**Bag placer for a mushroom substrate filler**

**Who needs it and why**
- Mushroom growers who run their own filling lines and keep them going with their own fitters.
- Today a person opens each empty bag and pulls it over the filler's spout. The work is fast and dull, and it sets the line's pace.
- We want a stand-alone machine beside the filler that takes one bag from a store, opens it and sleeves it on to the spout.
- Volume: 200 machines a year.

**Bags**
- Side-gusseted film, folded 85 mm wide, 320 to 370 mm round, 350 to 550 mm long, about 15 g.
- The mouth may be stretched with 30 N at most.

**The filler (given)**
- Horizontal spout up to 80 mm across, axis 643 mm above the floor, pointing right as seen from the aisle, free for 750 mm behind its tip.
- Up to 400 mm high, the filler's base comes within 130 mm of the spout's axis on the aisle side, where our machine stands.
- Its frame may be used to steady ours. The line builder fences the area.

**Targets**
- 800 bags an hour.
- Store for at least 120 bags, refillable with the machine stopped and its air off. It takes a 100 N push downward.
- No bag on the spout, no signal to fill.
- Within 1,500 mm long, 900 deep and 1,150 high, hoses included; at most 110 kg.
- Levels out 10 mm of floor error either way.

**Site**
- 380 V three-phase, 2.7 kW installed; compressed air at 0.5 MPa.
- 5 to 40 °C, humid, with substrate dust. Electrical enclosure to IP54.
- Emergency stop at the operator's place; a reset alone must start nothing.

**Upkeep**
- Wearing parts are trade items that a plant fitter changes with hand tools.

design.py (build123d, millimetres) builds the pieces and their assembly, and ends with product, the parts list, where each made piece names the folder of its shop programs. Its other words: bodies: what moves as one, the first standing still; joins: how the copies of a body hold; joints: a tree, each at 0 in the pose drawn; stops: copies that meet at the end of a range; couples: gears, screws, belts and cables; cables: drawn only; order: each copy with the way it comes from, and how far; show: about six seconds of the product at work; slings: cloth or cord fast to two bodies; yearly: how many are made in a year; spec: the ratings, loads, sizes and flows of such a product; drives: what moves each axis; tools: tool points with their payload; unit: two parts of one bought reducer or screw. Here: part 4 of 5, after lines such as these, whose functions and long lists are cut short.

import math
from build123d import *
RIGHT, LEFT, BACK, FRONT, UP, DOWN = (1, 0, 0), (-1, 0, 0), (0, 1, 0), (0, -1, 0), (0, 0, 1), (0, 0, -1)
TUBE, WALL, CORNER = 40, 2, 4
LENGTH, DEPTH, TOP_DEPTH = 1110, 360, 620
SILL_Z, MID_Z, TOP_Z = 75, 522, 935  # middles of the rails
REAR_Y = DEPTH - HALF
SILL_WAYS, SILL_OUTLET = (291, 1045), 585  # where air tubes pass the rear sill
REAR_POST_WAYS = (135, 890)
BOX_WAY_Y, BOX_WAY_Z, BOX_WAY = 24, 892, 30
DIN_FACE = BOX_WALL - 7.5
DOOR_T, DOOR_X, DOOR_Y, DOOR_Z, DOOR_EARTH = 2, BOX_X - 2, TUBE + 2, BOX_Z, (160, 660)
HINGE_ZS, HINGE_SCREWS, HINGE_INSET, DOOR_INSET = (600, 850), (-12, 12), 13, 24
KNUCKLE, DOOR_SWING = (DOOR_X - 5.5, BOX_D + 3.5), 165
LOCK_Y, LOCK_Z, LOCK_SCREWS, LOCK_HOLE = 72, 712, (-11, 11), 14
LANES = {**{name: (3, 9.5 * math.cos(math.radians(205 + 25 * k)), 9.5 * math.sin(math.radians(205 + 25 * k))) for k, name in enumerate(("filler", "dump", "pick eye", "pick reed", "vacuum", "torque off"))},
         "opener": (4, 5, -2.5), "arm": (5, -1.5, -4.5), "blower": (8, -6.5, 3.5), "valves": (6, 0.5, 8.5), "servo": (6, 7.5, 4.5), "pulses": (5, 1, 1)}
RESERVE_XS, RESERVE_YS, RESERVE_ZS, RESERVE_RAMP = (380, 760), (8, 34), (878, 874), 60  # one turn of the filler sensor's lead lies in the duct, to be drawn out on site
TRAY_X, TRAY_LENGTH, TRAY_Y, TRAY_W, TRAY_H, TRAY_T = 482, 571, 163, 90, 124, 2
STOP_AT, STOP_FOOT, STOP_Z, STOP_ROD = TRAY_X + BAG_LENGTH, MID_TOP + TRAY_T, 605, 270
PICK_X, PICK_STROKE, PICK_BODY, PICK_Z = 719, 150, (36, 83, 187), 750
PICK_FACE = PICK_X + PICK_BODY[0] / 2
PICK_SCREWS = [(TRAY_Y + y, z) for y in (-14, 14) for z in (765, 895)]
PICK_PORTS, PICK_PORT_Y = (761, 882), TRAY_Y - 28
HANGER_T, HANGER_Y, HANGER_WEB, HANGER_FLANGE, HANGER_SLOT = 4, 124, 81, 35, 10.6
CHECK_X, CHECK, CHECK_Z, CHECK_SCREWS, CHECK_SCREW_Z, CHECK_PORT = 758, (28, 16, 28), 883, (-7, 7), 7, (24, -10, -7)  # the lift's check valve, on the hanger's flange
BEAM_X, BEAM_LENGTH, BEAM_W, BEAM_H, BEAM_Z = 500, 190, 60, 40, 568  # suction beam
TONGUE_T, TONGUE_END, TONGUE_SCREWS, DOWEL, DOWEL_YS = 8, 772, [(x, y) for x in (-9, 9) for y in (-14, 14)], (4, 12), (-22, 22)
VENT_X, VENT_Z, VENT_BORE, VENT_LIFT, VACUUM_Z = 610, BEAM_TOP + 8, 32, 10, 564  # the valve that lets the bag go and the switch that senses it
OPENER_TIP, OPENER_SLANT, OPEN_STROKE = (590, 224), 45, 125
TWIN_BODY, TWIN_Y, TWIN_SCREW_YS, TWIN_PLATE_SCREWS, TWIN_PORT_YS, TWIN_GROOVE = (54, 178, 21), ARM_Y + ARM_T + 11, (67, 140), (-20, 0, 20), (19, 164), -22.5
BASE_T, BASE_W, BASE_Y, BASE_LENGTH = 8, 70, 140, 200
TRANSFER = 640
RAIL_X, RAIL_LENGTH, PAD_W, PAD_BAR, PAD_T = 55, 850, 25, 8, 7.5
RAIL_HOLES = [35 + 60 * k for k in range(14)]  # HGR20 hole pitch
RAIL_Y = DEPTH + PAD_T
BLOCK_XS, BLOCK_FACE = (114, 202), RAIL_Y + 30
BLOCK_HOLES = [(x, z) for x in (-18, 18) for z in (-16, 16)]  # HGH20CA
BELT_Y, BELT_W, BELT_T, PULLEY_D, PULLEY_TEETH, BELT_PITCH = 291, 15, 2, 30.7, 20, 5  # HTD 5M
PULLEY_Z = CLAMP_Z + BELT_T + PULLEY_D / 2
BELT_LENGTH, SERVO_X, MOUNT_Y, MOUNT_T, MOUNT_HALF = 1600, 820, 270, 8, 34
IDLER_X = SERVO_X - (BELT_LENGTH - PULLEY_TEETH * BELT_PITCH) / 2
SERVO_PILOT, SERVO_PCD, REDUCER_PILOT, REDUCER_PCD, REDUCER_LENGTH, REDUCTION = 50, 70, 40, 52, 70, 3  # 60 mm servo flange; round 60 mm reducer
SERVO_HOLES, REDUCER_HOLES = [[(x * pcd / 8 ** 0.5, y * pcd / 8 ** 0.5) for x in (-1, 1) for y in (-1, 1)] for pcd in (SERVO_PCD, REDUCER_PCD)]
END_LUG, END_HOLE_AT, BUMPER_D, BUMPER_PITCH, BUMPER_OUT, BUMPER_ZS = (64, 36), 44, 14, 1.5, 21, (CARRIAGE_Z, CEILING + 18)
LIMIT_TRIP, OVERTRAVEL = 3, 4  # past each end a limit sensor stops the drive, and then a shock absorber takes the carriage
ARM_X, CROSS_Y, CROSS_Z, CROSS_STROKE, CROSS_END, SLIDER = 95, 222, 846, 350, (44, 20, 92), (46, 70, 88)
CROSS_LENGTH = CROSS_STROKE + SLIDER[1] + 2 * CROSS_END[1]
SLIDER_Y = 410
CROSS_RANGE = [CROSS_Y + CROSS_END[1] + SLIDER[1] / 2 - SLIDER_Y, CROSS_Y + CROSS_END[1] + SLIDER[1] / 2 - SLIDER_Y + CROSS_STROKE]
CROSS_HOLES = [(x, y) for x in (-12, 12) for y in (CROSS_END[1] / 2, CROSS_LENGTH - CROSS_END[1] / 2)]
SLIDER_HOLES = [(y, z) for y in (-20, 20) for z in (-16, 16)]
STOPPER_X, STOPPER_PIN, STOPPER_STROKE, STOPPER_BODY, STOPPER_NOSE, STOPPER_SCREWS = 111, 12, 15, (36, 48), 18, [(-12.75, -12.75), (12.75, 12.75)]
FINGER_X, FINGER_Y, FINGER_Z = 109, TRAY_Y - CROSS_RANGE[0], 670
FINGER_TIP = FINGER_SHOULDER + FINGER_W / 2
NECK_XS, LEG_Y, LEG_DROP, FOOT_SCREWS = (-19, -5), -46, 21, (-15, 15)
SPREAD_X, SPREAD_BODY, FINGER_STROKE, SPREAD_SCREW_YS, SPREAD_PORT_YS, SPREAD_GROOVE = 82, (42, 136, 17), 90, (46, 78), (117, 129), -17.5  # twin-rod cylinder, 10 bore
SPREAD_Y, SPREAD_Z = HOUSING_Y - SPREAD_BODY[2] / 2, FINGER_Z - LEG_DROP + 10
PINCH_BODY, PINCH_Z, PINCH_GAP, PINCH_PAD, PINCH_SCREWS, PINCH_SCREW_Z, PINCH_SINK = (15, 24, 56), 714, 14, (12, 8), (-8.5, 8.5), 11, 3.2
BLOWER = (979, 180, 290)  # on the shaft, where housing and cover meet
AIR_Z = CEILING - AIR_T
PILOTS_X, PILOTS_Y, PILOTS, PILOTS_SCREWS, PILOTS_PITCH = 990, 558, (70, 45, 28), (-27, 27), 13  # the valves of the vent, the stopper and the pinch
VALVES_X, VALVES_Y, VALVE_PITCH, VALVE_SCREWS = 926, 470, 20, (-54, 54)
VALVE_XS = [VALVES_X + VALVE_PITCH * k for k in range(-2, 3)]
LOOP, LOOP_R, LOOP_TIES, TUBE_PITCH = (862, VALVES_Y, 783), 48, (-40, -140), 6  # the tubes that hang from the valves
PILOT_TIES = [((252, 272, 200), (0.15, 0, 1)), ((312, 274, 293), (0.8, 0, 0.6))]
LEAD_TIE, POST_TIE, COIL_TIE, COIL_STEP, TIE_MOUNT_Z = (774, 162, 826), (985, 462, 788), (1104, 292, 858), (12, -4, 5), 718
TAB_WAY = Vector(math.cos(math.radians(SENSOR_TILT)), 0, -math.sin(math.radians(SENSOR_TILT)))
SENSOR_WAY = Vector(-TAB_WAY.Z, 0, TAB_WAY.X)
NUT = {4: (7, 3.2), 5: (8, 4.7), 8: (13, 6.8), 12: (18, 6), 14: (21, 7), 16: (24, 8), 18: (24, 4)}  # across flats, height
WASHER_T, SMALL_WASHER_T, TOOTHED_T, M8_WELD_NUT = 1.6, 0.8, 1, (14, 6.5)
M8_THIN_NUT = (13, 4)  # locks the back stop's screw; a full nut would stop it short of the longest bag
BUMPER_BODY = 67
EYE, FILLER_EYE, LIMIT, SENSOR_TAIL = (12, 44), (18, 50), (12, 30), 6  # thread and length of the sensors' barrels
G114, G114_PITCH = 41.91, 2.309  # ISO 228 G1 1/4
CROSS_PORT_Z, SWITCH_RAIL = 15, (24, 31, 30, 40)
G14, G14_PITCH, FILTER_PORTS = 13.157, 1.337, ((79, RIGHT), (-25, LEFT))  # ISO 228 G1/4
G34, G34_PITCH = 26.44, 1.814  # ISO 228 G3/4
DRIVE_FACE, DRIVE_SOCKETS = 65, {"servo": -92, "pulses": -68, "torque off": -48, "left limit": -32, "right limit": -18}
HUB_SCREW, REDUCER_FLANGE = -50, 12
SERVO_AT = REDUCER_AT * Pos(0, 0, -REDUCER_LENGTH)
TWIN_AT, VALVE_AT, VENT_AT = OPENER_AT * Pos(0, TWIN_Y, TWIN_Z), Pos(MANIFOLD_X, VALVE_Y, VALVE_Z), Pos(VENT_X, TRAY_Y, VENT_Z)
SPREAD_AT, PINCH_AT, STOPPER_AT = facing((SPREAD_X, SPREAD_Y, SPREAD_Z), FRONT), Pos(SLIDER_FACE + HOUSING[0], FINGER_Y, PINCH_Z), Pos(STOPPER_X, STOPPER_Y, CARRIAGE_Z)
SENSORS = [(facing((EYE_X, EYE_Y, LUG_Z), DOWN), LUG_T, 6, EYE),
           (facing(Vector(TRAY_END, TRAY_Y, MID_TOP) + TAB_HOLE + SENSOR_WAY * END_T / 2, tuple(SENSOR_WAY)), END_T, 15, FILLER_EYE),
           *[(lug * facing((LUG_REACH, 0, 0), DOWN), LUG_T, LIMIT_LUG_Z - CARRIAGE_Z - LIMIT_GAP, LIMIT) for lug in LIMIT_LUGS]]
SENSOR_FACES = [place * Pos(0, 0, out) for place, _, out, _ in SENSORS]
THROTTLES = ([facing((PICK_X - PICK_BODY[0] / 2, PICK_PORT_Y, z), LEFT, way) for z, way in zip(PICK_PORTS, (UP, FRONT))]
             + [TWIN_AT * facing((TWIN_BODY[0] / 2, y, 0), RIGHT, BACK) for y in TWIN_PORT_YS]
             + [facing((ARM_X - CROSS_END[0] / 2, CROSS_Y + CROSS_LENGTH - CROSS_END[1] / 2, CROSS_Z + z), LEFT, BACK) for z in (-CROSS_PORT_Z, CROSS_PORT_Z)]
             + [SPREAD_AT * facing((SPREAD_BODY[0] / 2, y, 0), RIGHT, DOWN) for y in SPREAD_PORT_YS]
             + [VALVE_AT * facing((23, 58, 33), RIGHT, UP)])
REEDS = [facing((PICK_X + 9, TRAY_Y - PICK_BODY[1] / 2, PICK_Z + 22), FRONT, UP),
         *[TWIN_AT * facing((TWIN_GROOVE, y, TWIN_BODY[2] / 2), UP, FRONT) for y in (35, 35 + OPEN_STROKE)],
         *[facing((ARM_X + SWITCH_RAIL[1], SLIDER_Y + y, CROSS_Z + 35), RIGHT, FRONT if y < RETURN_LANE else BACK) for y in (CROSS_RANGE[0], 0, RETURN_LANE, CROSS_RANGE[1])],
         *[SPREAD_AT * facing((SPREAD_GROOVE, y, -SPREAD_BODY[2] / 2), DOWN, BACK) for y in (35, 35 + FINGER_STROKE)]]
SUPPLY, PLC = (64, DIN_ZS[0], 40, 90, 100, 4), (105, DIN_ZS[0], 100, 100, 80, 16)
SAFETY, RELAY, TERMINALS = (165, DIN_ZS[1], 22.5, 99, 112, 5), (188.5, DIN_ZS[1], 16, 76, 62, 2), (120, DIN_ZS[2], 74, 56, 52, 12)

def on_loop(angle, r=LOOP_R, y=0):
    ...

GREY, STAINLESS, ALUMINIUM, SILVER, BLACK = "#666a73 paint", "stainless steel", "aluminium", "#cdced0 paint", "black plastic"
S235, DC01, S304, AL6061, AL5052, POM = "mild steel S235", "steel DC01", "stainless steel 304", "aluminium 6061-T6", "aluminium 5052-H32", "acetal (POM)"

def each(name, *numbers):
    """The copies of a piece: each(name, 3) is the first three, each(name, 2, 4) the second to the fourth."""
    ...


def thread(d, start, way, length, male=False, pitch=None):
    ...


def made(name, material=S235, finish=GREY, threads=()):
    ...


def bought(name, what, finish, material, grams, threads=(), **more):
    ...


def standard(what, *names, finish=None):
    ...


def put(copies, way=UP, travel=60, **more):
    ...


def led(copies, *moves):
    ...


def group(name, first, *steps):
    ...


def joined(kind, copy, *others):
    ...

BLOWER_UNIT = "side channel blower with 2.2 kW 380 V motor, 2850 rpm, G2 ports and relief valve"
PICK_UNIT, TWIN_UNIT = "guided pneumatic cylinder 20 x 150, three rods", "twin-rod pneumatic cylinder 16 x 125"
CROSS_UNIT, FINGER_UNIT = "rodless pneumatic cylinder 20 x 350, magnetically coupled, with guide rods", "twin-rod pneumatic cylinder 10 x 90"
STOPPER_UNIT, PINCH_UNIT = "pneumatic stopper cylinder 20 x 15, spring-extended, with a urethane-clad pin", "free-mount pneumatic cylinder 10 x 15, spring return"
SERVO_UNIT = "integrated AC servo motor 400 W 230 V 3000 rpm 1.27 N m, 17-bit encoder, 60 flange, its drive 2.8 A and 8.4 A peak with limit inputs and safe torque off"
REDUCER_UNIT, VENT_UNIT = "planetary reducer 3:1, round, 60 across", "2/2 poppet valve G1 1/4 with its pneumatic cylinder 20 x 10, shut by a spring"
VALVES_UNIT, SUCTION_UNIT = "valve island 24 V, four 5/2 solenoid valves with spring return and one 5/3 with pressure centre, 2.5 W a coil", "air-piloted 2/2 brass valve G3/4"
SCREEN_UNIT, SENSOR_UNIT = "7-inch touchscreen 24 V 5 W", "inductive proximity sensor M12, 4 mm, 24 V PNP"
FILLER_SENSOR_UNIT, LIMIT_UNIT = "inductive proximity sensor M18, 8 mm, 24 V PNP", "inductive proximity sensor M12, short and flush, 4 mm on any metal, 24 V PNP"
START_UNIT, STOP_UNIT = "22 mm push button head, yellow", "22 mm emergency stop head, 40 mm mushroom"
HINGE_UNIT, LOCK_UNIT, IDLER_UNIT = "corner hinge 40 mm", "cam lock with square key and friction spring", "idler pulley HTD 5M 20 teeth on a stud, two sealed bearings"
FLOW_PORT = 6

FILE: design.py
PIECES = {
    **{k: v for name in ("Front sill", "Rear sill", "Left sill", "Manifold sill", "Cross rail", "Left post", "Right post", "Rear post", "Air post", "Bay post", "Bay rail", "Long rail", "Chain rail",
                         "Pick rail", "Belt rail", "Duct rail", "End rail", "Bearer", "Idler lug", "Motor plate", "Motor bridge", "Air plate", "Back stop", "Tray", "Tray back", "Tray end", "Sensor end",
                         "Sensor lug", "Suction beam", "Beam cap", "Beam tongue", "Suction pipe", "Opener tube", "Opener cap", "Opener arm") for k, v in made(name).items()},
    **{k: v for name in ("Box shell", "Box back", "Box roof", "Box floor", "Door frame", "Door", "Belt lid", "Chain shelf") for k, v in made(name, DC01).items()},
    **{k: v for name in ("Manifold", "Manifold cap", "Manifold strap", "Hose spigot", "Inlet spigot", "Finger", "Top finger") for k, v in made(name, S304, STAINLESS).items()},
    **made("Rail pad", threads=[thread(5, (x, 0, PAD_T), DOWN, PAD_T) for x in RAIL_HOLES]),
    **made("End lug", threads=[thread(BUMPER_D, (0, 0, 0), UP, MOUNT_T, pitch=BUMPER_PITCH)]),
    **made("Pick hanger", threads=[thread(3, (CHECK_X + x - PICK_FACE, 0, CHECK_Z + CHECK_SCREW_Z - PICK_Z), BACK, HANGER_T) for x in CHECK_SCREWS]),
    **made("Beam end", threads=[thread(5, (0, VACUUM_Z - BEAM_Z, TONGUE_T), DOWN, TONGUE_T)]),
    **made("Opener base", threads=[thread(4, (0, TWIN_Y + y - BASE_Y, BASE_T), DOWN, BASE_T) for y in TWIN_SCREW_YS]),
    **made("Tube mast", AL5052, ALUMINIUM), **made("Opener pad", POM, BLACK), **made("Loom bracket", finish="#2b2c30 paint"), **made("Cheek", finish="#2b2c30 paint"),
    **made("Carriage", AL6061, ALUMINIUM), **made("Boom", AL6061, "#2b2c30 paint"), **made("Belt spacer", AL6061, ALUMINIUM), **made("Finger housing", AL6061, ALUMINIUM),

    **standard("ISO4762 M3x20", "Check screw", "Pinch screw"), **standard("ISO4762 M3x25", "Junction screw", "Spread screw"), **standard("ISO10642 M3x10", "Top finger screw", finish=STAINLESS),
    **standard("ISO4762 M4x12", "Arm screw", "Mast screw", "Loom screw"), **standard("ISO4762 M4x25", "Belt screw"), **standard("ISO4762 M4x30", "Opener screw"),
    **standard("ISO4762 M5x12", "Valve screw", "Block screw"), **standard("ISO4762 M5x16", "Rail screw", "Servo screw", "Reducer screw", "Beam screw"), **standard("ISO4762 M5x50", "Stopper screw"),
    **standard("ISO7089 M6", "Pick washer", "Cheek washer", finish="blackened steel"), **standard("ISO2338 4x12", "Beam dowel"), **standard("ISO2338 6x20", "Boom dowel"),
    **standard("ISO4762 M6x16", "Pick screw", "Cheek screw", "Bridge screw", finish="blackened steel"), **standard("ISO4762 M6x20", "Boom screw", "Cross screw"), **standard("ISO4762 M8x20", "Idler screw"),
    **standard("ISO4762 M8x16", "Strap screw", finish="blackened steel"), **standard("ROD M8x270", "Back stop screw", finish="blackened steel"),
    **standard("ISO4017 M8x25", "Blower bolt", finish="blackened steel"), **standard("ISO7380 M3x8", "Finger screw", finish=STAINLESS), **standard("ISO7380 M3x6", "Chain screw"),
    **standard("ISO7380 M4x8", "Lock screw"), **standard("ISO7380 M4x6", "Hinge screw", "Door screw"), **standard("TAPPING 3.5x9.5", "DIN screw", "Duct screw", "Lid screw", "Anchor screw", finish="zinc steel"),
    **standard("ISO4026 M4x5", "Pulley screw", "Hub screw"), **standard("ISO4032 M4", "Earth nut", "Mast nut"),
    **standard("ISO4032 M8", "Back stop nut", finish="zinc steel"), **standard("ISO7040 M8", "Blower nut", finish="zinc steel"), **standard("ISO10511 M4", "Pad nut"),
    **standard("ISO4035 M12", "Foot nut", finish="zinc steel"),
    **standard("ISO4035 M12x1", "Sensor nut", finish="chrome"), **standard("ISO4035 M16x1.5", "Gland nut"),
    **standard("ISO7089 M8", "Strap washer", "Blower washer", "Idler washer", finish="zinc steel"), **standard("CLINCH M4", "Box clinch nut", "Door clinch nut"),
    **standard("STUD M4x12", "Earth stud"), **standard("STUD M4x15", "Pad stud"), **standard("GLAND M16", "Mains gland"),
    **bought("Pad washer", "wide washer ISO 7093 M4", "zinc steel", DC01, 0.8),
    **bought("Beam diamond pin", "diamond dowel pin 4 p6 x 12, hardened and ground", "steel", "hardened shaft steel", 1),
    **bought("Boom diamond pin", "diamond dowel pin 6 p6 x 20, hardened and ground", "steel", "hardened shaft steel", 3.7),
    **bought("Stop lock nut", "thin nut ISO 4035 M8", "zinc steel", "cold-heading steel C10C", 3, [thread(8, (0, 0, 0), UP, M8_THIN_NUT[1])]),
    **bought("Bumper nut", "thin nut M14 x 1.5", "zinc steel", "cold-heading steel C10C", 12, [thread(BUMPER_D, (0, 0, 0), UP, NUT[14][1], pitch=BUMPER_PITCH)]),
    **bought("Rivet nut", "blind rivet nut M6, small head", "zinc steel", "cold-heading steel C10C", 3, [thread(6, (0, 0, 0), DOWN, 11)], set=True),
    **bought("Weld nut", "weld nut DIN 929 M12", "steel", "cold-heading steel C10C", 15, [thread(12, (0, 0, 0), UP, 10)]),
    **{k: v for name in ("Strap nut", "Back stop weld nut") for k, v in bought(name, "weld nut DIN 929 M8", "steel", "cold-heading steel C10C", 6, [thread(8, (0, 0, 0), UP, M8_WELD_NUT[1])]).items()},
    **{k: v for name in ("Filler sensor nut", "Pick regulator nut") for k, v in bought(name, "thin nut M18 x 1", "chrome", "brass C360", 8, [thread(18, (0, 0, 0), UP, NUT[18][1], pitch=1)]).items()},
    **bought("Foot", "levelling foot M12 x 50, 62 pad", "chrome", S235, 260, [thread(12, (0, 0, 32), UP, 48, True)]),
    **bought("End cap", "ribbed tube plug 40 x 40", BLACK, "LDPE", 8),
    **bought("Grommet", "grommet for a 25 hole, 2 wall", "black rubber", "rubber EPDM", 2),
    **{k: v for name in ("Box grommet", "Floor grommet") for k, v in bought(name, "membrane grommet for a 30 hole, 1.5 wall, IP54", "black rubber", "rubber EPDM", 4).items()},
    **bought("Door gasket", "self-adhesive EPDM foam strip 8 x 3", "black rubber", "foam", 4),
    **{k: v for name, grams in (("Mast tie", 0.4), ("Loop tie", 0.35), ("Pilot tie", 0.25), ("Lead tie", 0.2), ("Coil tie", 0.35), ("Loom tie", 0.8)) for k, v in bought(name, "cable tie 3.6 wide", "white plastic", "PA6", grams, flexible=True).items()},
    **bought("Tie mount", "self-adhesive cable tie mount 20 x 20", "white plastic", "PA6", 1),
    **bought("Sensor washer", "toothed lock washer for an M18 sensor", "chrome", "spring steel", 2),
    **bought("Filler socket", "snap-in panel socket, 7 poles, 24 V", BLACK, "PA6", 14),
    **bought("Earth lug", "ring terminal M4, 2.5 mm2", "#c9b23a plastic", "copper", 2),
    **bought("Earth washer", "toothed lock washer DIN 6798 A, M4", "zinc steel", "spring steel", 0.2),
    **bought("Bumper", "hydraulic shock absorber M14 x 1.5, 12 stroke, 19 J", "blackened steel", "steel C45", 70, [thread(BUMPER_D, (0, 0, 3), DOWN, BUMPER_BODY, True, BUMPER_PITCH)]),
    **bought("Long chain", "energy chain 17 x 37 inside, radius 38, 520 long, with end links", BLACK, "PA6-GF30", 110, flexible=True),
    **bought("Cross chain", "energy chain 12 x 18 inside, radius 48, 370 long, with end links", BLACK, "PA6-GF30", 45, flexible=True),

    **bought("Touchscreen", SCREEN_UNIT, "#77726f plastic", "PC-ABS V0", 520), **bought("Screen glass", SCREEN_UNIT, "#b7c1cc plastic", "glass", 70),
    **bought("Screen clamp", "panel clip with jack screw", BLACK, "PA6-GF30", 4),
    **bought("Start button", START_UNIT, "chrome", "zinc", 25, [thread(22, (0, 0, 0), DOWN, 16, True, 1)]), **bought("Start cap", START_UNIT, "#f5b325 plastic", "PC", 3),
    **bought("Stop button", STOP_UNIT, "chrome", "zinc", 25, [thread(22, (0, 0, 0), DOWN, 16, True, 1)]), **bought("Stop mushroom", STOP_UNIT, "#dd3b45 plastic", "PC", 14),
    **bought("Contact block", "switch contact block with collar, 2 NC 1 NO, 24 V 3 A", BLACK, "PA6 V0", 35, [thread(22, (0, 0, 0), UP, 17, pitch=1)]),
    **bought("Warning label", "self-adhesive warning label 107 x 67", "#f2dc1e plastic", "PVC", 2),
    **bought("DIN rail", "top hat rail 35 x 7.5, 144 long", "zinc steel", "galvanised steel DX51D", 50),
    **bought("PLC", "PLC 24 V 10 W, 16 inputs, 16 transistor outputs, pulse output, with rail clip", "#d8d8d2 plastic", "PC-ABS V0", 480),
    **bought("Breaker", "main switch and circuit breaker, 3 poles, 400 V C16, with rail clip", "white plastic", "PA6 V0", 330),
    **bought("Contactor", "contactor 400 V 12 A, 24 V coil, with 4 to 6 A overload relay and rail clip", "#3c3f44 plastic", "PA6 V0", 520),
    **bought("Safety relay", "safety relay 24 V, manual reset, 2 instant and 2 delayed contacts 6 A, with rail clip", "#e8c61a plastic", "PA6 V0", 190),
    **bought("Interface relay", "interface relay 24 V, 2 changeover contacts, with rail clip", "#2f6db5 plastic", "PA6 V0", 60),
    **bought("Power supply", "power supply 230 V to 24 V 60 W, with rail clip", "#30508c plastic", "PC V0", 330),
    **bought("Terminal strip", "terminal blocks 2.5 mm2, 12 ways with earth and a T 6.3 A fuse, with rail clip", "#9a9c9e plastic", "PA6 V0", 130),
    **bought("Junction box", "sensor junction box 24 V, 6 ways", BLACK, "PA6 V0", 35),
    **bought("Vacuum switch", "vacuum switch 24 V PNP, 0 to -100 kPa, M5 port", "chrome", "brass C360", 25, [thread(5, (0, 0, 0), DOWN, 6, True)]),
    **bought("Hinge leaf", HINGE_UNIT, "zinc steel", S235, 17), **bought("Door leaf", HINGE_UNIT, "zinc steel", S235, 18),

    **bought("Lock body", LOCK_UNIT, "chrome", "zinc", 55, [thread(4, (0, 0, z), RIGHT, 10) for z in LOCK_SCREWS]), **bought("Lock cam", LOCK_UNIT, "zinc steel", S235, 30),
    **bought("Wire duct", "slotted wire duct 40 x 45", "#d4d4d2 plastic", "PVC", 180), **bought("Duct cover", "clip-on duct cover 40", "#d4d4d2 plastic", "PVC", 115),
    **bought("Proximity sensor", SENSOR_UNIT, "chrome", "brass C360", 22, [thread(12, (0, 0, 0), DOWN, EYE[1], True, 1)]), **bought("Sensor cap", SENSOR_UNIT, "#f08a3c plastic", "PBT-GF30", 1),
    **bought("Filler sensor", FILLER_SENSOR_UNIT, "chrome", "brass C360", 50, [thread(18, (0, 0, 0), DOWN, FILLER_EYE[1], True, 1)]),
    **bought("Filler sensor cap", FILLER_SENSOR_UNIT, "#f08a3c plastic", "PBT-GF30", 3), **bought("Limit sensor", LIMIT_UNIT, "chrome", "brass C360", 16, [thread(12, (0, 0, 0), DOWN, LIMIT[1], True, 1)]),
    **bought("Reed switch", "cylinder reed switch 24 V with clip for a 4 mm groove", BLACK, "PA6", 2),

    **bought("Flow control", "meter-out flow control M5, push-in", "#dcdcd8 plastic", "PBT-GF30", 8, [thread(5, (0, 0, 0), DOWN, 4, True)]),
    **bought("Pick cylinder", PICK_UNIT, "#dfdcd8 paint", AL6061, 1200, [thread(6, (PICK_BODY[0] / 2, y - TRAY_Y, z - PICK_Z), LEFT, 14) for y, z in PICK_SCREWS]
             + [thread(5, (-PICK_BODY[0] / 2, PICK_PORT_Y - TRAY_Y, z - PICK_Z), RIGHT, FLOW_PORT) for z in PICK_PORTS]),
    **bought("Pick rods", PICK_UNIT, "chrome", "hardened shaft steel", 640, [thread(5, (x, y, 0), UP, 10) for x, y in TONGUE_SCREWS]),
    **bought("Check valve", "pilot-operated check valve with manual release, 6 mm push-in", BLACK, AL6061, 35),
    **bought("Vent nipple", "weld nipple G1 1/4 x 20", "steel", S235, 90, [thread(G114, (0, 0, 20), DOWN, 14, True, G114_PITCH)]),
    **bought("Vent valve", VENT_UNIT, ALUMINIUM, AL6061, 120, [thread(G114, (0, 0, 0), UP, 14, pitch=G114_PITCH)]), **bought("Vent poppet", VENT_UNIT, BLACK, POM, 9),
    **bought("Suction cup", "flat push-in suction cup 26", "#3a62c4 rubber", "silicone", 1),
    **bought("Elbow", "butt-weld elbow 90 degrees, 32 x 1.5", STAINLESS, S304, 57),
    **bought("Opener cylinder", TWIN_UNIT, ALUMINIUM, AL6061, 390, [thread(5, (TWIN_BODY[0] / 2, y, 0), LEFT, FLOW_PORT) for y in TWIN_PORT_YS]),
    **bought("Opener rods", TWIN_UNIT, "chrome", "hardened shaft steel", 175, [thread(4, (x, -11, 0), BACK, 8) for x in TWIN_PLATE_SCREWS]),
    **bought("Cross cylinder", CROSS_UNIT, "chrome", "hardened shaft steel", 2100, [thread(6, (x, y, CROSS_END[2] / 2), DOWN, 13) for x, y in CROSS_HOLES]
             + [thread(5, (-CROSS_END[0] / 2, CROSS_LENGTH - CROSS_END[1] / 2, z), RIGHT, FLOW_PORT) for z in (-CROSS_PORT_Z, CROSS_PORT_Z)]),
    **bought("Slider", CROSS_UNIT, ALUMINIUM, AL6061, 750, [thread(6, (-SLIDER[0] / 2, y, z), RIGHT, 14) for y, z in SLIDER_HOLES]),
    **bought("Stopper cylinder", STOPPER_UNIT, ALUMINIUM, AL6061, 140), **bought("Stopper pin", STOPPER_UNIT, "chrome", "hardened shaft steel", 40),
    **bought("Finger cylinder", FINGER_UNIT, ALUMINIUM, AL6061, 200, [thread(5, (SPREAD_BODY[0] / 2, y, 0), LEFT, FLOW_PORT) for y in SPREAD_PORT_YS]),
    **bought("Finger rod", FINGER_UNIT, "chrome", "hardened shaft steel", 80, [thread(3, (x, -10, 0), BACK, 8) for x in FOOT_SCREWS]),
    **bought("Pinch cylinder", PINCH_UNIT, ALUMINIUM, AL6061, 45), **bought("Pinch rod", PINCH_UNIT, "chrome", S304, 7, [thread(4, (0, 0, -6), UP, 6, True)]),
    **bought("Pinch pad", "rubber buffer 12 x 8 with an M4 insert", "black rubber", "rubber NBR", 2, [thread(4, (0, 0, PINCH_PAD[1]), DOWN, 5)]),
    **bought("Filter regulator", "filter-regulator G1/4 with gauge and 24 V 3 W soft-start and dump valve", "#aaa48c plastic", "aluminium A380", 620,
             [thread(G14, (x, 0, -24), -Vector(way), 10, pitch=G14_PITCH) for x, way in FILTER_PORTS] + [thread(30, (0, 0, 0), UP, 14, True, 1.5)]),
    **bought("Air fitting", "push-in fitting G1/4 for 8 mm tube", BLACK, "brass C360", 16, [thread(G14, (0, 0, 0), DOWN, 7, True, G14_PITCH)]),
    **bought("Regulator nut", "panel nut M30 x 1.5", BLACK, POM, 5, [thread(30, (0, 0, 0), UP, 7, pitch=1.5)]),
    **bought("Valve base", VALVES_UNIT, ALUMINIUM, AL6061, 320, [thread(5, (x, 0, 0), DOWN, 12) for x in VALVE_SCREWS]), **bought("Solenoid valve", VALVES_UNIT, "#2e2a26 plastic", "aluminium A380", 120),
    **bought("Cross valve", VALVES_UNIT, "#2e2a26 plastic", "aluminium A380", 160),
    **bought("Pilot valves", "miniature valve island 24 V, three 3/2 solenoid valves, 1 W a coil", "#2e2a26 plastic", AL6061, 170, [thread(5, (x, 0, 0), DOWN, 12) for x in PILOTS_SCREWS]),
    **bought("Air coupler", "self-sealing air coupler for 6 mm tube", "chrome", "brass C360", 70),
    **{k: v for name in ("Pick regulator", "Finger regulator")
       for k, v in bought(name, "miniature pressure regulator with backflow, 0.05 to 0.7 MPa, 6 mm push-in", BLACK, "zinc", 70, [thread(18, (0, 0, 0), UP, 12, True, 1)]).items()},
    **bought("Weld nipple", "weld nipple G3/4 x 30", STAINLESS, S304, 55, [thread(G34, (0, 0, 30), DOWN, 15, True, G34_PITCH)]),
    **bought("Suction valve", SUCTION_UNIT, "brass", "brass CW617N", 330, [thread(G34, (0, 0, z), way, 15, pitch=G34_PITCH) for z, way in ((0, UP), (66, DOWN))]),
    **bought("Valve actuator", SUCTION_UNIT, ALUMINIUM, AL6061, 150, [thread(5, (23, 58, 33), LEFT, FLOW_PORT)]),
    **bought("Hose tail", "hose tail G3/4 x 32", STAINLESS, S304, 130, [thread(G34, (0, 0, 0), DOWN, 12, True, G34_PITCH)]),
    **bought("Pick hose", "wire-ribbed suction hose, 32 bore, 620 long", "#ddd2c6 plastic", "TPU", 190, flexible=True),
    **bought("Opener hose", "wire-ribbed suction hose, 32 bore, 500 long", "#ddd2c6 plastic", "TPU", 150, flexible=True),
    **bought("Main hose", "ribbed suction hose, 50 bore", "#4a474c plastic", "TPE", 190),
    **bought("Hose clamp", "worm-drive hose clip 25-40", STAINLESS, S304, 20), **bought("Main clamp", "worm-drive hose clip 50-70", STAINLESS, S304, 28),

    **{k: v for name, finish, material, grams in (
        ("Blower housing", SILVER, "aluminium A380", 4300), ("Blower cover", SILVER, "aluminium A380", 2100), ("Impeller", ALUMINIUM, "aluminium A380", 1900),
        ("Blower motor", SILVER, "aluminium A380", 2000), ("Blower stator", "copper", "electrical steel M400-50A", 6000), ("Blower rotor", "steel", "steel C45", 3400),
        ("Drive end bearing", "steel", "bearing steel 100Cr6", 130), ("Fan end bearing", "steel", "bearing steel 100Cr6", 105), ("Blower fan", BLACK, "PP", 75),
        ("Fan cowl", SILVER, DC01, 430), ("Terminal box", SILVER, "aluminium A380", 300), ("Silencer", SILVER, "aluminium A380", 700),
        ("Inlet nipple", SILVER, "aluminium A380", 110), ("Relief valve", ALUMINIUM, AL6061, 110), ("Blower foot", SILVER, S235, 1400)) for k, v in bought(name, BLOWER_UNIT, finish, material, grams).items()},

    **bought("Profile rail", "profile guide rail HGR20, 850 long", "steel", "hardened shaft steel", 1875),
    **bought("Rail block", "ball guide block HGH20CA, sealed", "steel", "bearing steel 100Cr6", 300, [thread(5, (x, 30, z), FRONT, 6) for x, z in BLOCK_HOLES]),
    **bought("Servo motor", SERVO_UNIT, "#232427 paint", "aluminium A380", 1050), **bought("Servo rotor", SERVO_UNIT, "steel", "steel C45", 300),
    **bought("Servo drive", SERVO_UNIT, "#34363a paint", "aluminium A380", 400),
    **bought("Reducer", REDUCER_UNIT, ALUMINIUM, AL6061, 620, [thread(5, (x, y, -REDUCER_LENGTH), UP, 10) for x, y in SERVO_HOLES] + [thread(5, (x, y, 0), DOWN, 10) for x, y in REDUCER_HOLES]),
    **bought("Reducer input", REDUCER_UNIT, "steel", "case-hardening steel 16MnCr5", 100, [thread(4, (0, -13, HUB_SCREW), BACK, 6)]), **bought("Reducer output", REDUCER_UNIT, "steel", "alloy steel 42CrMo4", 270),
    **bought("Drive pulley", "timing pulley HTD 5M, 20 teeth, 14 bore with keyway", ALUMINIUM, AL6061, 36, [thread(4, (0, 12.5, -14.5), FRONT, 5.5)]),
    **bought("Idler stud", IDLER_UNIT, "steel", "steel C45", 42, [thread(8, (0, 0, 0), UP, 15)]), **bought("Idler pulley", IDLER_UNIT, ALUMINIUM, AL6061, 40),
    **bought("Belt", "endless timing belt HTD 1600-5M-15, polyurethane with steel cords", "black rubber", "TPU", 95),
    **bought("Belt clamp", "toothed belt clamp plate HTD 5M x 15", ALUMINIUM, AL6061, 17),
}

BLOWER_PARTS = [f"{name}-1" for name in ("Blower housing", "Blower cover", "Impeller", "Blower motor", "Blower stator", "Blower rotor", "Drive end bearing", "Fan end bearing",
                                         "Blower fan", "Fan cowl", "Terminal box", "Inlet nipple", "Relief valve", "Blower foot")] + each("Silencer", 2)
BEAM_PINS, BOOM_PINS = ["Beam dowel-1", "Beam diamond pin-1"], ["Boom dowel-1", "Boom diamond pin-1"]

BODIES = {
    "frame": ["Front sill-1"],
    "pick head": ["Pick rods-1", "Suction beam-1", "Beam cap-1", "Beam end-1", "Beam tongue-1", "Suction pipe-1", "Elbow-1", "Hose spigot-1", "Hose clamp-1", *each("Beam screw", 4), *BEAM_PINS,
                  *each("Suction cup", 4), "Vent nipple-1", "Vent valve-1", "Vacuum switch-1"],
    "poppet": ["Vent poppet-1"],
    "opener": ["Opener rods-1", "Opener arm-1", *each("Arm screw", 3), "Opener tube-1", "Opener cap-1", "Elbow-2", "Hose spigot-2", "Hose clamp-4"],
    "carriage": ["Carriage-1", *each("Rail block", 2), *each("Block screw", 8), "Boom-1", *each("Boom screw", 4), *BOOM_PINS, "Belt spacer-1", "Belt clamp-1", *each("Belt screw", 4),
                 "Cross cylinder-1", *each("Cross screw", 4), *each("Flow control", 5, 6), *each("Reed switch", 4, 7), "Stopper cylinder-1", *each("Stopper screw", 2),
                 "Junction box-1", *each("Junction screw", 2), "Loom bracket-1", *each("Loom screw", 2), "Cross chain-1", *each("Chain screw", 4)],
    "stopper": ["Stopper pin-1"],
    "slider": ["Slider-1", "Cheek-1", *each("Cheek screw", 7), *each("Cheek washer", 3), *each("Chain screw", 5, 6), "Finger housing-1", "Top finger-1", *each("Top finger screw", 3),
               "Finger cylinder-1", *each("Spread screw", 2), *each("Flow control", 7, 8), *each("Reed switch", 8, 9), "Pinch cylinder-1", *each("Pinch screw", 2)],
    "finger": ["Finger rod-1", "Finger-1", *each("Finger screw", 2)],
    "pinch": ["Pinch rod-1", "Pinch pad-1"],
    "drive pulley": ["Reducer output-1", "Drive pulley-1", "Pulley screw-1"],
    "servo rotor": ["Servo rotor-1", "Reducer input-1", "Hub screw-1"],
    "idler": ["Idler pulley-1"],
    "impeller": ["Blower rotor-1", "Impeller-1", "Blower fan-1"],
    "door": ["Door-1", "Door gasket-1", *each("Door leaf", 2), *each("Door clinch nut", 4), *each("Door screw", 4), "Lock body-1", *each("Lock screw", 2), "Earth stud-2", "Earth lug-2", "Earth washer-2", "Earth nut-2"],
    "lock": ["Lock cam-1"],
}

# The frame, box and tray are MIG welded; the suction parts are TIG welded tight, stainless to mild steel with 309L wire.
# Screws on the pick head, the opener, the arm and the drive go in with medium threadlocker; pipe threads are taped.
JOINS = [
    *joined("weld", "Front sill-1", "Left sill-1", "Manifold sill-1", "Cross rail-1", "Left post-1", "Right post-1", "Bay post-1", *each("Bearer", 2), *each("Weld nut", 2)),
    *joined("weld", "Rear sill-1", "Left sill-1", "Manifold sill-1", "Cross rail-1", "Rear post-1", "Air post-1", *each("Bearer", 2), *each("Weld nut", 3, 4)),
    *joined("weld", "Bay rail-1", "Bay post-1", "Right post-1", *each("Cross rail", 2, 3)),
    *joined("weld", "Long rail-1", "Rear post-1", "Air post-1", *each("Cross rail", 2, 3), "Opener base-1"),
    *joined("weld", "Duct rail-1", "Left post-1", "Right post-1", "Pick rail-1"),
    *joined("weld", "End rail-1", "Left post-1", "Rear post-1", "Belt rail-1", "Chain rail-1", "Idler lug-1", "End lug-1"),
    *joined("weld", "End rail-2", "Right post-1", "Air post-1", "Belt rail-1", "Chain rail-1"),
    *joined("weld", "Belt rail-1", "Rail pad-1", "Air plate-1", "End lug-2"), ["Air plate-1", "End lug-2", "weld"], ["Motor bridge-1", "Motor plate-1", "weld"],
    *joined("weld", "Chain rail-1", "Chain shelf-1", "Air plate-1", *each("Sensor lug", 2, 3)),
    *joined("weld", "Manifold sill-1", *each("Strap nut", 2)), ["Back stop-1", "Back stop weld nut-1", "weld"],
    *joined("weld", "Pick hanger-1", "Pick rail-1", "Sensor lug-1"), *joined("weld", "Door frame-1", "Box roof-1", "Box floor-1", "Box back-1"),
    *joined("weld", "Box shell-1", "Box roof-1", "Box floor-1", "Box back-1", "Duct rail-1"), *joined("weld", "Left post-1", "Box roof-1", "Box floor-1"),
    *joined("weld", "Box back-1", "Box roof-1", "Box floor-1"), *joined("weld", "Tray back-1", "Tray end-1", "Sensor end-1"),
    *joined("weld", "Tray-1", "Tray back-1", "Tray end-1", "Sensor end-1", *each("Cross rail", 2, 3)),
    *joined("weld", "Suction beam-1", "Beam cap-1", "Beam end-1", "Suction pipe-1", "Vent nipple-1"), ["Beam end-1", "Beam tongue-1", "weld"], *joined("weld", "Elbow-1", "Suction pipe-1", "Hose spigot-1"),
    *joined("weld", "Opener tube-1", "Opener cap-1", "Elbow-2", "Opener arm-1"), ["Elbow-2", "Hose spigot-2", "weld"],
    *joined("weld", "Manifold-1", *each("Manifold cap", 2), "Manifold strap-1", "Hose spigot-3", "Inlet spigot-1", "Weld nipple-1"),
    *[[f"End cap-{k + 1}", f"{name}", "press"] for k, name in enumerate(["Front sill-1"] * 2 + ["Rear sill-1"] * 2 + ["Left post-1", "Right post-1", *each("End rail", 2), "Pick rail-1"])],
    *[[f"Grommet-{k + 1}", f"{name}-1", "snap"] for k, name in enumerate(["Rear sill"] * 3 + ["Left sill"] + ["Left post"] * 2 + ["Right post"] * 2 + ["Air post"] * 3)],
    ["Box grommet-1", "Box shell-1", "snap"], ["Floor grommet-1", "Box floor-1", "snap"], *joined("snap", "Suction beam-1", *each("Suction cup", 4)),
    ["Filler socket-1", "Left sill-1", "snap"], ["Warning label-1", "Box shell-1", "glue"], ["Door gasket-1", "Door-1", "glue"], ["Tie mount-1", "Air post-1", "glue"],
    ["Mast tie-1", "Tube mast-1", "tie"], *joined("tie", "Chain rail-1", *each("Loom tie", 3)),
    # Clinch nuts and studs hold by the sheet that flows into their undercut, which isn't drawn
    *joined("press", "Box back-1", *each("Box clinch nut", 4)), *joined("press", "Door-1", *each("Door clinch nut", 4), "Earth stud-2"),
    ["Earth stud-1", "Box floor-1", "press"], *joined("press", "Tray back-1", *each("Pad stud", 2)),
    *joined("press", "Beam tongue-1", *BEAM_PINS), *joined("press", "Carriage-1", *BOOM_PINS),
    *joined("crimp", "Pick rail-1", *each("Rivet nut", 2)), *joined("crimp", "Belt rail-1", *each("Rivet nut", 3, 4)),
    *joined("clamp", "Touchscreen-1", *each("Screen clamp", 4)),
    ["Duct cover-1", "Wire duct-1", "clamp"],  # it snaps over a bead on each wall, which isn't drawn
    *joined("snap", "DIN rail-1", "PLC-1", "Power supply-1"), *joined("snap", "DIN rail-2", "Breaker-1", "Contactor-1", "Safety relay-1", "Interface relay-1"), ["DIN rail-3", "Terminal strip-1", "snap"],
    *[[f"Reed switch-{k + 1}", f"{name} cylinder-1", "clamp"] for k, name in enumerate(["Pick"] + ["Opener"] * 2 + ["Cross"] * 4 + ["Finger"] * 2)],
    *joined("clamp", "Pick hose-1", *each("Hose clamp", 2)), *joined("clamp", "Opener hose-1", *each("Hose clamp", 3, 4)), *joined("clamp", "Main hose-1", *each("Main clamp", 2)),
    *joined("press", "Pick hose-1", "Hose spigot-1", "Hose spigot-3"), *joined("press", "Opener hose-1", "Hose spigot-2", "Hose tail-1"), *joined("press", "Main hose-1", "Inlet spigot-1", "Inlet nipple-1"),
]

AT_TRAY, PICK_UP = TRAY_X - FINGER_X, {"pick": PICK_STROKE}
BEFORE_TRAY, DRAWN_ON = 290, FINGER_TIP + 6  # transfers at which the fingers wait left of the tray, and leave the bag on the spout
# The controller lets the slider forward of its stopper only between the box and the tray, and the opener in only under the raised pick head.
# The frame is open: the line has to fence off the arm and the pick head.
JOINTS = [
    {"name": "pick", "type": "slide", "on": "frame", "moves": "pick head", "at": [PICK_X, TRAY_Y, PICK_Z], "axis": UP, "range": [0, PICK_STROKE]},
    {"name": "vent", "type": "slide", "on": "pick head", "moves": "poppet", "at": [VENT_X, TRAY_Y, VENT_Z + 38], "axis": UP, "range": [0, VENT_LIFT]},
    {"name": "open", "type": "slide", "on": "frame", "moves": "opener", "at": list(TWIN_AT.position), "axis": list(Vector(FRONT).rotate(Axis.Z, -OPENER_SLANT)), "range": [0, OPEN_STROKE], "after": PICK_UP},
    {"name": "transfer", "type": "slide", "on": "frame", "moves": "carriage", "at": [sum(BLOCK_XS) / 2, RAIL_Y + 10, TOP_Z], "axis": RIGHT, "range": [-OVERTRAVEL, TRANSFER + OVERTRAVEL]},
    {"name": "stopper", "type": "slide", "on": "carriage", "moves": "stopper", "at": list(STOPPER_AT.position), "axis": UP, "range": [0, STOPPER_STROKE]},
    {"name": "cross", "type": "slide", "on": "carriage", "moves": "slider", "at": [ARM_X, SLIDER_Y, CROSS_Z], "axis": BACK, "range": CROSS_RANGE, "after": {"transfer": BEFORE_TRAY, "stopper": STOPPER_STROKE}},
    {"name": "fingers", "type": "slide", "on": "slider", "moves": "finger", "at": [SPREAD_X, SPREAD_Y, SPREAD_Z + 15], "axis": DOWN, "range": [0, FINGER_STROKE]},
    {"name": "pinch", "type": "slide", "on": "slider", "moves": "pinch", "at": list((PINCH_AT * Pos(PINCH_BODY[0] / 2, 0, 10)).position), "axis": DOWN, "range": [0, PINCH_GAP]},
    {"name": "drive pulley", "type": "hinge", "on": "frame", "moves": "drive pulley", "at": [SERVO_X, MOUNT_Y - 12, PULLEY_Z], "axis": FRONT},
    {"name": "servo", "type": "hinge", "on": "frame", "moves": "servo rotor", "at": [SERVO_X, MOUNT_Y - 90, PULLEY_Z], "axis": FRONT},
    {"name": "idler", "type": "hinge", "on": "frame", "moves": "idler", "at": [IDLER_X, BELT_Y, PULLEY_Z], "axis": FRONT},
    {"name": "blower", "type": "hinge", "on": "frame", "moves": "impeller", "at": [BLOWER[0] - 92, *BLOWER[1:]], "axis": RIGHT},
    {"name": "door", "type": "hinge", "on": "frame", "moves": "door", "at": [*KNUCKLE, HINGE_ZS[0]], "axis": DOWN, "range": [0, DOOR_SWING], "after": {"lock": 90}},
    {"name": "lock", "type": "hinge", "on": "door", "moves": "lock", "at": [DOOR_X + 6, LOCK_Y, LOCK_Z], "axis": RIGHT, "range": [0, 90], "holds_by": ["Lock body-1", "Lock cam-1"]},
]


def sensor_steps(copies, nuts, way, *path):
    """The inner nut is run on to the sensor, the outer one draws it against its bracket."""
    return [group(copies[0], copies, put(nuts[1], way, 50)), led(f"@{copies[0]}", *path), put(nuts[0], way, 32)]


def earth_steps(k, way):
    return [put(f"Earth {name}-{k}", way, 15) for name in ("lug", "washer", "nut")]


OUT_OF_BOX, PAST_FRAME = (-260, 0, 0), [(-20, 0, 0), (0, -6, 0)]
ALONG_OPENER = tuple(Vector(BACK).rotate(Axis.Z, -OPENER_SLANT))
ACROSS_OPENER, AGAINST_OPENER = tuple(Vector(RIGHT).rotate(Axis.Z, -OPENER_SLANT)), tuple(-Vector(ALONG_OPENER))
ORDER = [
    {"put": ["Front sill-1"]}, put("Weld nut-1", LEFT, 40), put("Weld nut-2", RIGHT, 40),
    group("manifold sill", "Manifold sill-1", put("Strap nut-1", FRONT), put("Strap nut-2", BACK)), put("@manifold sill", BACK),
    put(["Left sill-1", "Cross rail-1", *each("Bearer", 2)], BACK),
    group("rear sill", "Rear sill-1", put("Weld nut-3", LEFT, 40), put("Weld nut-4", RIGHT, 40)), put("@rear sill", BACK),
    put(["Left post-1", "Right post-1", "Rear post-1", "Air post-1", "Bay post-1"]), put("Bay rail-1", FRONT), put("Long rail-1", BACK), put(each("Cross rail", 2, 3)),
    put("Duct rail-1", FRONT), put(each("End rail", 2)),
    group("belt rail", "Belt rail-1", put("Rail pad-1", BACK, 20)), put("@belt rail"), put(["Chain rail-1", "Pick rail-1"]),
    put(["Idler lug-1", "End lug-1"], UP, 80), put(each("Sensor lug", 2, 3), BACK, 20), put(["Chain shelf-1", "Air plate-1"], DOWN, 20), put("End lug-2"),
    group("pick hanger", "Pick hanger-1", put("Sensor lug-1", BACK, 40)), put("@pick hanger", DOWN, 20), put("Opener base-1"),
    group("tray", "Tray-1", group("tray back", "Tray back-1", put(each("Pad stud", 2), FRONT, 20)), put("@tray back", BACK), put("Tray end-1", LEFT), put("Sensor end-1", RIGHT)), put("@tray", UP, 30),
    group("box", "Box shell-1", group("box back", "Box back-1", put(each("Box clinch nut", 4), FRONT, 20)), put("@box back", BACK), put("Box roof-1"),
          group("box floor", "Box floor-1", put("Earth stud-1", DOWN, 20)), put("@box floor", DOWN), put("Door frame-1", LEFT, 20)),
    put("@box", FRONT, 230),

    *[step for k in range(1, 5) for step in (group(f"foot {k}", f"Foot-{k}", put(f"Foot nut-{k}", UP, 40)), put(f"@foot {k}", DOWN, 30))],
    put(["End cap-1", "End cap-3", "Filler socket-1"], LEFT, 20), put(["End cap-2", "End cap-4"], RIGHT, 20), put(each("End cap", 5, 6), UP, 20), put(each("End cap", 7, 9), BACK, 20),
    put(each("Grommet", 2), FRONT, 10), put(each("Grommet", 3, 4), UP, 10), put([*each("Grommet", 5, 6), "Grommet-11"], BACK, 10), put(each("Grommet", 7, 10), LEFT, 10),
    put("Box grommet-1", RIGHT, 10), put("Floor grommet-1", DOWN, 10),
    put(each("Rivet nut", 4), UP, 15),

    put(["Touchscreen-1", "Screen glass-1"], FRONT, 40), put("Warning label-1", FRONT, 10),
    led(each("Screen clamp", 2), (0, 0, -8), (0, 60, 0), OUT_OF_BOX), led(each("Screen clamp", 3, 4), (0, 0, 8), (0, 60, 0), OUT_OF_BOX),
    put(["Start button-1", "Start cap-1"], FRONT, 20), put(["Stop button-1", "Stop mushroom-1"], FRONT, 20), led(each("Contact block", 2), (0, 70, 0), OUT_OF_BOX),
    led(each("DIN rail", 3), *PAST_FRAME, OUT_OF_BOX), led(each("DIN screw", 8), OUT_OF_BOX),
    led(["PLC-1", "Breaker-1", "Contactor-1", "Safety relay-1", "Interface relay-1", "Power supply-1", "Terminal strip-1"], *PAST_FRAME, OUT_OF_BOX),
    put("Mains gland-1", BACK, 12), put("Gland nut-1", FRONT, 12), *earth_steps(1, UP),
    group("door", "Door-1", put(each("Door clinch nut", 4), RIGHT, 10), put("Earth stud-2", LEFT, 20), *earth_steps(2, RIGHT), put("Door gasket-1", RIGHT, 10),
          *[put([f"Hinge leaf-{k}", f"Door leaf-{k}"], BACK, 50) for k in (1, 2)], put(each("Door screw", 4), LEFT, 12),
          put(["Lock body-1", "Lock cam-1"], RIGHT, 20), put(each("Lock screw", 2), LEFT, 12)),
    led("@door", (0, 10, 0), (-60, 0, 0)), put(each("Hinge screw", 4), BACK, 12),

    put(BLOWER_PARTS, BACK, 380), put(each("Blower bolt", 4), DOWN, 30), put(each("Blower washer", 4), UP, 20), put(each("Blower nut", 4), UP, 20),
    group("manifold", "Manifold-1", put("Manifold cap-1", FRONT), put("Manifold cap-2", BACK), put("Manifold strap-1", DOWN), put(["Hose spigot-3", "Weld nipple-1"]), put("Inlet spigot-1", RIGHT),
          group("main hose", "Main hose-1", put("Main clamp-1", LEFT, 30), put("Main clamp-2", RIGHT, 30)), put("@main hose", RIGHT, 40)),
    led("@manifold", (-50, 0, 0), (0, 0, 60)), put(each("Strap washer", 2), UP, 10), put(each("Strap screw", 2), UP, 20),
    put(["Suction valve-1", "Valve actuator-1"], UP, 20), put("Hose tail-1", UP, 20), put("Flow control-9", RIGHT, 10),

    group("back stop", "Back stop-1", put("Back stop weld nut-1", RIGHT, 10), put("Back stop screw-1", RIGHT, 15), put("Stop lock nut-1", RIGHT, STOP_ROD), put("Back stop nut-1", RIGHT, 65)),
    led("@back stop", (-55, 0, 0), (0, 0, 100), (30, 0, 0), (0, 0, 30)), put("Back stop nut-2", RIGHT, 55),
    group("pick head", "Suction beam-1", put("Beam cap-1", LEFT), put("Beam end-1", RIGHT), put("Beam tongue-1", RIGHT), put("Suction pipe-1", FRONT), put("Elbow-1", FRONT), put("Hose spigot-1", LEFT),
          put("Vent nipple-1"), put(BEAM_PINS, UP, 15), put(["Pick cylinder-1", "Pick rods-1"]), put(each("Beam screw", 4), DOWN, 25), put("Vacuum switch-1", RIGHT, 15),
          put(["Vent valve-1", "Vent poppet-1"], UP, 20), put(each("Suction cup", 4), DOWN, 10), put(each("Flow control", 2), LEFT, 10), put("Reed switch-1", FRONT, 10)),
    led("@pick head", (0, 0, 130), (-60, 40, 0), (0, 0, 300)), put(each("Pick washer", 4), RIGHT, 10), put(each("Pick screw", 4), RIGHT, 20),
    put("Check valve-1", FRONT, 20), put(each("Check screw", 2), FRONT, 25),
    *sensor_steps(["Proximity sensor-1", "Sensor cap-1"], each("Sensor nut", 2), DOWN, (0, 0, 27)),

    group("rail", "Profile rail-1", put("Rail block-2", LEFT, 190), put("Rail block-1", LEFT, 100)), put("@rail", BACK, 30),
    put(each("Rail screw", 4, 14), BACK, 30), put(each("Rail screw", 3), BACK, 30, aside={block: [300, 0, 0] for block in each("Rail block", 2)}),
    put("Carriage-1", BACK, 20), put(each("Block screw", 8), BACK, 25), put(BOOM_PINS, DOWN, 15),
    put("Bumper-1", LEFT, 35), put("Bumper-2", RIGHT, 35), put("Bumper nut-1", LEFT, 60), put("Bumper nut-2", RIGHT, 60),
    *[step for k in (1, 2) for step in sensor_steps([f"Limit sensor-{k}"], each("Sensor nut", 2 * k + 1, 2 * k + 2), DOWN, (0, 0, 60))],
    group("servo", "Motor plate-1", put("Motor bridge-1"), put(["Reducer-1", "Reducer input-1", "Reducer output-1"], FRONT, 45), put(each("Reducer screw", 4), BACK, 100),
          put(["Servo motor-1", "Servo drive-1", "Servo rotor-1"], FRONT, 40), put(each("Servo screw", 4), FRONT, 110), put("Hub screw-1", UP, 25), put("Drive pulley-1", BACK, 35), put("Pulley screw-1", DOWN, 10)),
    put("@servo", UP, 80), put(each("Bridge screw", 4), UP, 20),
    put(["Idler stud-1", "Idler pulley-1"]), put("Idler washer-1", FRONT, 10), put("Idler screw-1", FRONT, 25),

    group("arm", "Boom-1", put(["Cross cylinder-1", "Slider-1"], DOWN), put(each("Cross screw", 4), UP, 25), put(each("Flow control", 5, 6), LEFT, 10), put(each("Reed switch", 4, 7), RIGHT, 10),
          put(["Loom bracket-1", "Junction box-1"]), put(each("Loom screw", 2) + each("Junction screw", 2)), put(["Stopper cylinder-1", "Stopper pin-1"]), put(each("Stopper screw", 2)),
          group("fingers", "Finger housing-1", put("Top finger-1", DOWN, 20), put(each("Top finger screw", 3), DOWN, 15),
                group("pinch", ["Pinch cylinder-1", "Pinch rod-1"], put("Pinch pad-1", DOWN, 10)), put("@pinch", RIGHT, 20), put(each("Pinch screw", 2), RIGHT, 25),
                group("spread", ["Finger cylinder-1", "Finger rod-1"], put("Finger-1", DOWN, 20), put(each("Finger screw", 2), DOWN, 12), put(each("Flow control", 7, 8), RIGHT, 10), put(each("Reed switch", 8, 9), BACK, 10)),
                put("@spread", FRONT, 100), put(each("Spread screw", 2), FRONT, 30), put("Cheek-1", BACK, 80), put(each("Cheek washer", 3), LEFT, 10), put(each("Cheek screw", 5, 7), LEFT, 20)),
          put("@fingers", DOWN, 100), put(each("Cheek screw", 4), LEFT, 20), put("Cross chain-1", RIGHT, 30), put(each("Chain screw", 3, 4), DOWN, 20), put(each("Chain screw", 5, 6), UP, 20)),
    put("@arm", DOWN, 60), put(each("Boom screw", 4), DOWN, 25),
    put("Long chain-1"), put(each("Anchor screw", 2), FRONT, 20), put(each("Chain screw", 2), BACK, 20),
    put("Belt spacer-1"), {"put": ["Belt-1"], "in_place": "wound"}, put("Belt clamp-1", UP, 15), put(each("Belt screw", 4), UP, 30), put("Belt lid-1"), put(each("Lid screw", 3), UP, 15),

    put("Opener pad-1", BACK, 12), put(each("Pad washer", 2), BACK, 10), put(each("Pad nut", 2), BACK, 10),
    group("opener", "Opener tube-1", put("Opener cap-1", AGAINST_OPENER), put("Elbow-2", DOWN), put("Hose spigot-2", LEFT), put("Opener arm-1", ALONG_OPENER),
          put(["Opener cylinder-1", "Opener rods-1"], ALONG_OPENER), put(each("Arm screw", 3), AGAINST_OPENER, 20), put(each("Flow control", 3, 4), ACROSS_OPENER, 10), put(each("Reed switch", 2, 3), UP, 10)),
    put("@opener"), put(each("Opener screw", 2), UP, 35),
    led("Sensor washer-2", TAB_WAY * 60), led("Filler sensor nut-2", SENSOR_WAY * -3, TAB_WAY * 60), put(["Filler sensor-1", "Filler sensor cap-1"], tuple(SENSOR_WAY), 45),
    put("Sensor washer-1", tuple(SENSOR_WAY), 35), put("Filler sensor nut-1", tuple(SENSOR_WAY), 35), put("Tie mount-1", FRONT, 10),
    put("Hose clamp-1", LEFT, 40), put(each("Hose clamp", 2, 3), UP, 40), put("Hose clamp-4", LEFT, 32),
    {"put": ["Pick hose-1", "Opener hose-1"], "in_place": "threaded"},  # each is bent by hand and pushed on to its two spigots

    group("air unit", "Filter regulator-1", put("Air fitting-1", RIGHT, 10), put("Air fitting-2", LEFT, 10)), put("@air unit", DOWN, 60),
    put("Regulator nut-1", UP, 50), put(["Valve base-1", *each("Solenoid valve", 4), "Cross valve-1"], DOWN), put("Pilot valves-1", DOWN), put(each("Valve screw", 4), UP, 20),
    put("Tube mast-1"), put(each("Mast screw", 2), DOWN, 15), led(each("Mast nut", 2), (0, 0, 15), (70, 0, 0), (0, 0, 120)),
    *[led(f"{name} regulator-1", (0, 0, -120), (0, 450, 0)) for name in ("Pick", "Finger")], put(each("Pick regulator nut", 2), UP, 110), put("Air coupler-1", FRONT, 200),
    put("Wire duct-1", DOWN, 20), put(each("Duct screw", 3), DOWN, 65), put("Duct cover-1", DOWN, 15),
    {"put": ["Mast tie-1", "Lead tie-1", "Coil tie-1", *each("Loop tie", 3), *each("Pilot tie", 2), *each("Loom tie", 3)], "in_place": "tied"},
]

# ---- Cables and air tubes
# Rails: 380 V 3-phase + N + PE, 16 A, by 5 x 1.5 mm2 cable from the site's isolator through the breaker; 230 V, 4 A, from its first pole and N,
#   through the T 6.3 A fuse terminal to the power supply and the servo; 24 V, 2.5 A, from the power supply; air at 0.5 MPa from the filter-regulator.
# Blower motor, 5.1 A: contactor with overload relay, 4 x 1.5 mm2 cable through the duct and the right post.
# Servo, 2.8 A and 8.4 A peak: its own drive, fed by 3 x 0.75 mm2 cable; pulses from the PLC by a screened cable. Both limit sensors go straight to the drive. The axis is level and has no brake.
# Nine valve coils, up to 0.1 A each: PLC outputs, one 10-core cable. Pick, cross, fingers, opener and suction, from left to right; behind them vent, stopper and pinch.
#   With both its coils off, the cross valve feeds both sides of the piston alike: the slider stands, and the stopper's pin is drawn only then.
#   No valve traps air; the check valve alone holds the pick head up when the air is dumped. A loose tube with a self-sealing coupler gives the filler its air.
# Two proximity sensors, the vacuum switch and nine reed switches, 15 mA each: PLC inputs; the opener's two share a cable, and so do the arm's six, from their junction box.
#   No vacuum, or fingers that spread to their end, mean no bag, and the filler gets no signal. Filler: interface relay and 7-core cable to its socket.
# Stop button: two channels into the safety relay. One contact drops the contactor, a second the dump valve, and a delayed one the servo's torque, once it has braked.
#   Its third contact goes to a PLC input by a 2-core lead: the PLC brakes the servo and ends the cycle, so that a reset starts nothing.
# Yellow button: only resets the safety relay; the cycle is started on the touchscreen, and the air then comes up slowly through the soft-start valve.
# A cable of several cores is drawn as one, to one of its terminals; bridges between terminals and most cable ties are left out

BLUE, CLEAR_TUBE, LEAD, BROWN, RED, EARTH_WIRE = "#1746c8 plastic", "#e3e6e8 plastic", "black rubber", "#6b4226 plastic", "#c0281e plastic", "#9dbb2a plastic"


def bend(*at):
    """A corner that a cable is led round."""
    return [Vector(*at)]


def heading(place, at, way):
    """A point of a placed part that a cable passes, and its way there."""
    return {"at": (place * Pos(at)).position, "way": (place * Pos(way)).position - place.position}


def cable(d, finish, *way):
    """A cable through points and round corners; a body's name makes that body carry what follows."""
    body, marks, through, r = "frame", [], [], 3.5 * d
    for item in way:
        if isinstance(item, str):
            body = item
        elif isinstance(item, dict):
            marks.append((body, item["at"], False, item["way"]))
        else:
            marks.append((body, item[0], True, None) if isinstance(item, list) else (body, Vector(item), False, None))
    for before, (body, at, corner, given), after in zip([None] + marks, marks, marks[1:] + [None]):
        a, b = (at - before[1] if before else after[1] - at).normalized(), (after[1] - at if after else at - before[1]).normalized()
        if corner:
            half = math.radians(a.get_angle(b)) / 2
            reach = r * math.tan(half)
            points = [(at - a * reach, a), (at + (b - a).normalized() * (r / math.cos(half) - r), a + b), (at + b * reach, b)]
        else:
            points = [(at, given if given is not None else a if before and before[2] else b if after and after[2] else a + b)]
        through += [[body, [round(v, 2) for v in p], [round(v, 3) for v in t.normalized()]] for p, t in points]
    return {"d": d, "finish": finish, "through": through}


def into(place, at, way, out):
    """The last corner and the end of a cable that arrives at a point of a placed part, against the way that it faces."""
    return [bend((place * Pos(Vector(at) + Vector(way) * out)).position), (place * Pos(at)).position]


def throttle_port(k, out=24):
    return into(THROTTLES[k], (19, 0, 9), RIGHT, out)


def reed_lead(k, out=13):
    return into(REEDS[k], (-7, 0, 0), UP, out)

def sensor_lead(k, out=14):
    return into(SENSOR_FACES[k], (0, 0, -SENSORS[k][3][1] - SENSOR_TAIL), DOWN, out)


def terminal(unit, pole, side):
    y, z, width, height, depth, poles = unit
    return Vector(DIN_FACE + 20 - depth, y + width * (pole + 0.5) / poles, z + side * (height / 2 - 7))


def level(*which):
    """A terminal's y and z."""
    return tuple(terminal(*which))[1:]


def wire(d, finish, start, end, x):
    """From one terminal to another, across the box at x."""
    return cable(d, finish, start, bend(x, start.Y, start.Z), bend(x, end.Y, end.Z), end)


def to_front(d, finish, start, x, end, y):
    """From a terminal to a socket that faces along y."""
    return cable(d, finish, start, bend(x, start.Y, start.Z), bend(end[0], y, end[2]), end)


def lane(name):
    """A cable's y and z in the grommet and the duct."""
    return BOX_WAY_Y + LANES[name][1], BOX_WAY_Z + LANES[name][2]


def from_plc(pole, name, x):
    """From a PLC terminal out of the box and along the duct to x."""
    start, inside = terminal(PLC, pole, 1), 136 - pole
    return [start, bend(inside, start.Y, start.Z), bend(inside, *lane(name)), bend(x, *lane(name))]


def from_safety(pole, side, inside, name, x):
    """From a contact of the safety relay out of the box and along the duct to x."""
    return [terminal(SAFETY, pole, side), bend(inside, *level(SAFETY, pole, side)), bend(inside, 60, 860), bend(inside, *lane(name)), bend(x, *lane(name))]


def in_reserve(name):
    """Down from a cable's lane, once round on the duct's cover and up again."""
    (left, right), (front, back), (upper, lower) = RESERVE_XS, RESERVE_YS, RESERVE_ZS
    return [bend(left, *lane(name)), bend(left + RESERVE_RAMP, front, upper), bend(right, front, upper), bend(right, back, upper),
            bend(left, back, lower), bend(left, front, lower), bend(right, front, lower), bend(right + RESERVE_RAMP, *lane(name))]


def drive_socket(name, out):
    return into(SERVO_AT, (DRIVE_FACE, 0, DRIVE_SOCKETS[name]), RIGHT, out)


def to_the_drive(name, x):
    """Out of the duct and up to a plug of the servo."""
    return [bend(x, 62, lane(name)[1]), *drive_socket(name, x - SERVO_X - DRIVE_FACE)]


def valve_port(k):
    return VALVE_XS[k // 2], VALVES_Y + (9 if k % 2 else -9), AIR_Z - 59


def left_loop(k):
    """A tube's hanging loop from its valve toward the left."""
    (x, y, z), r, side = valve_port(k), LOOP_R + TUBE_PITCH * (k // 2 - 1), TUBE_PITCH * (k % 2 - 0.5)
    return [(x, y, z), (x - k, y, z - 35), *[on_loop(a, r, side) for a in (LOOP_TIES[0], -90, LOOP_TIES[1], -185)], (854 - 5.5 * k, y + 8, 845)]


def in_bundle(k):
    """The place of one of five tubes in a grommet."""
    return 5.3 * math.sin(math.radians(72 * k)), 5.3 * math.cos(math.radians(72 * k))


def down_the_post(k, z):
    """From the valves to the right, down the air post and out again at z."""
    (side, lift), top = in_bundle(k), REAR_POST_WAYS[1]
    if k < 10:
        x, y, low = valve_port(k)
        tie = Vector(POST_TIE) + Vector(0, k % 2 - 0.5, k // 2 - 3.5) * TUBE_PITCH
        start = [(x, y, low), (x - 6, y, low - 34), heading(Pos(), tie, RIGHT), (1024 + lift, y - 32, 814 + lift)]
    else:
        start = [(VALVES_X + 62, VALVES_Y - 18, AIR_Z - 10), bend(1030, VALVES_Y - 18, AIR_Z - 10)]
    return [*start, bend(1036 + lift, REAR_Y + side, top + lift), bend(1097 + lift, REAR_Y + side, top + lift), bend(1097 + lift, REAR_Y + side, z - lift)]


def through_the_sill(k, leaves):
    side, lift = in_bundle(k)
    x, y, z = SILL_WAYS[1] + lift, REAR_Y + side, REAR_POST_WAYS[0] - lift
    return [*down_the_post(k, REAR_POST_WAYS[0]), bend(x, y, z), bend(x, 292, z), *[bend(x, y, SILL_Z + side) for y in (292, REAR_Y + 4 + lift)], bend(leaves, REAR_Y + 4 + lift, SILL_Z + side)]


def pilot_tube(k, side):
    """Out of the rear sill and through its two ties, toward the suction valve."""
    x, ties = SILL_WAYS[0] + side, [Vector(at) + Vector(way[2], 0, -way[0]).normalized() * side for at, way in PILOT_TIES]
    return [*through_the_sill(k, x), (x, DEPTH - TUBE - 4, SILL_Z + in_bundle(k)[0]), (270 + 2 * side, 282, 100 + 2 * side), (250 + side, 272, 155), ties[0], (274 + side, 272, 258 - side), ties[1]]


def in_chain(place, size, out, z, body):
    """Through an energy chain from its fixed end to its moving one, out from its middle line and z from its side."""
    r, (fixed, moving) = size[2] + out, size[4:]
    loop = [heading(place, Vector(0, r, z).rotate(Axis.Z, a), Vector(LEFT).rotate(Axis.Z, a)) for a in (0, 45, 90, 135, 180)]
    return [heading(place, (fixed, r, z), LEFT), *loop[:3], body, *loop[3:], heading(place, (moving, -r, z), RIGHT)]
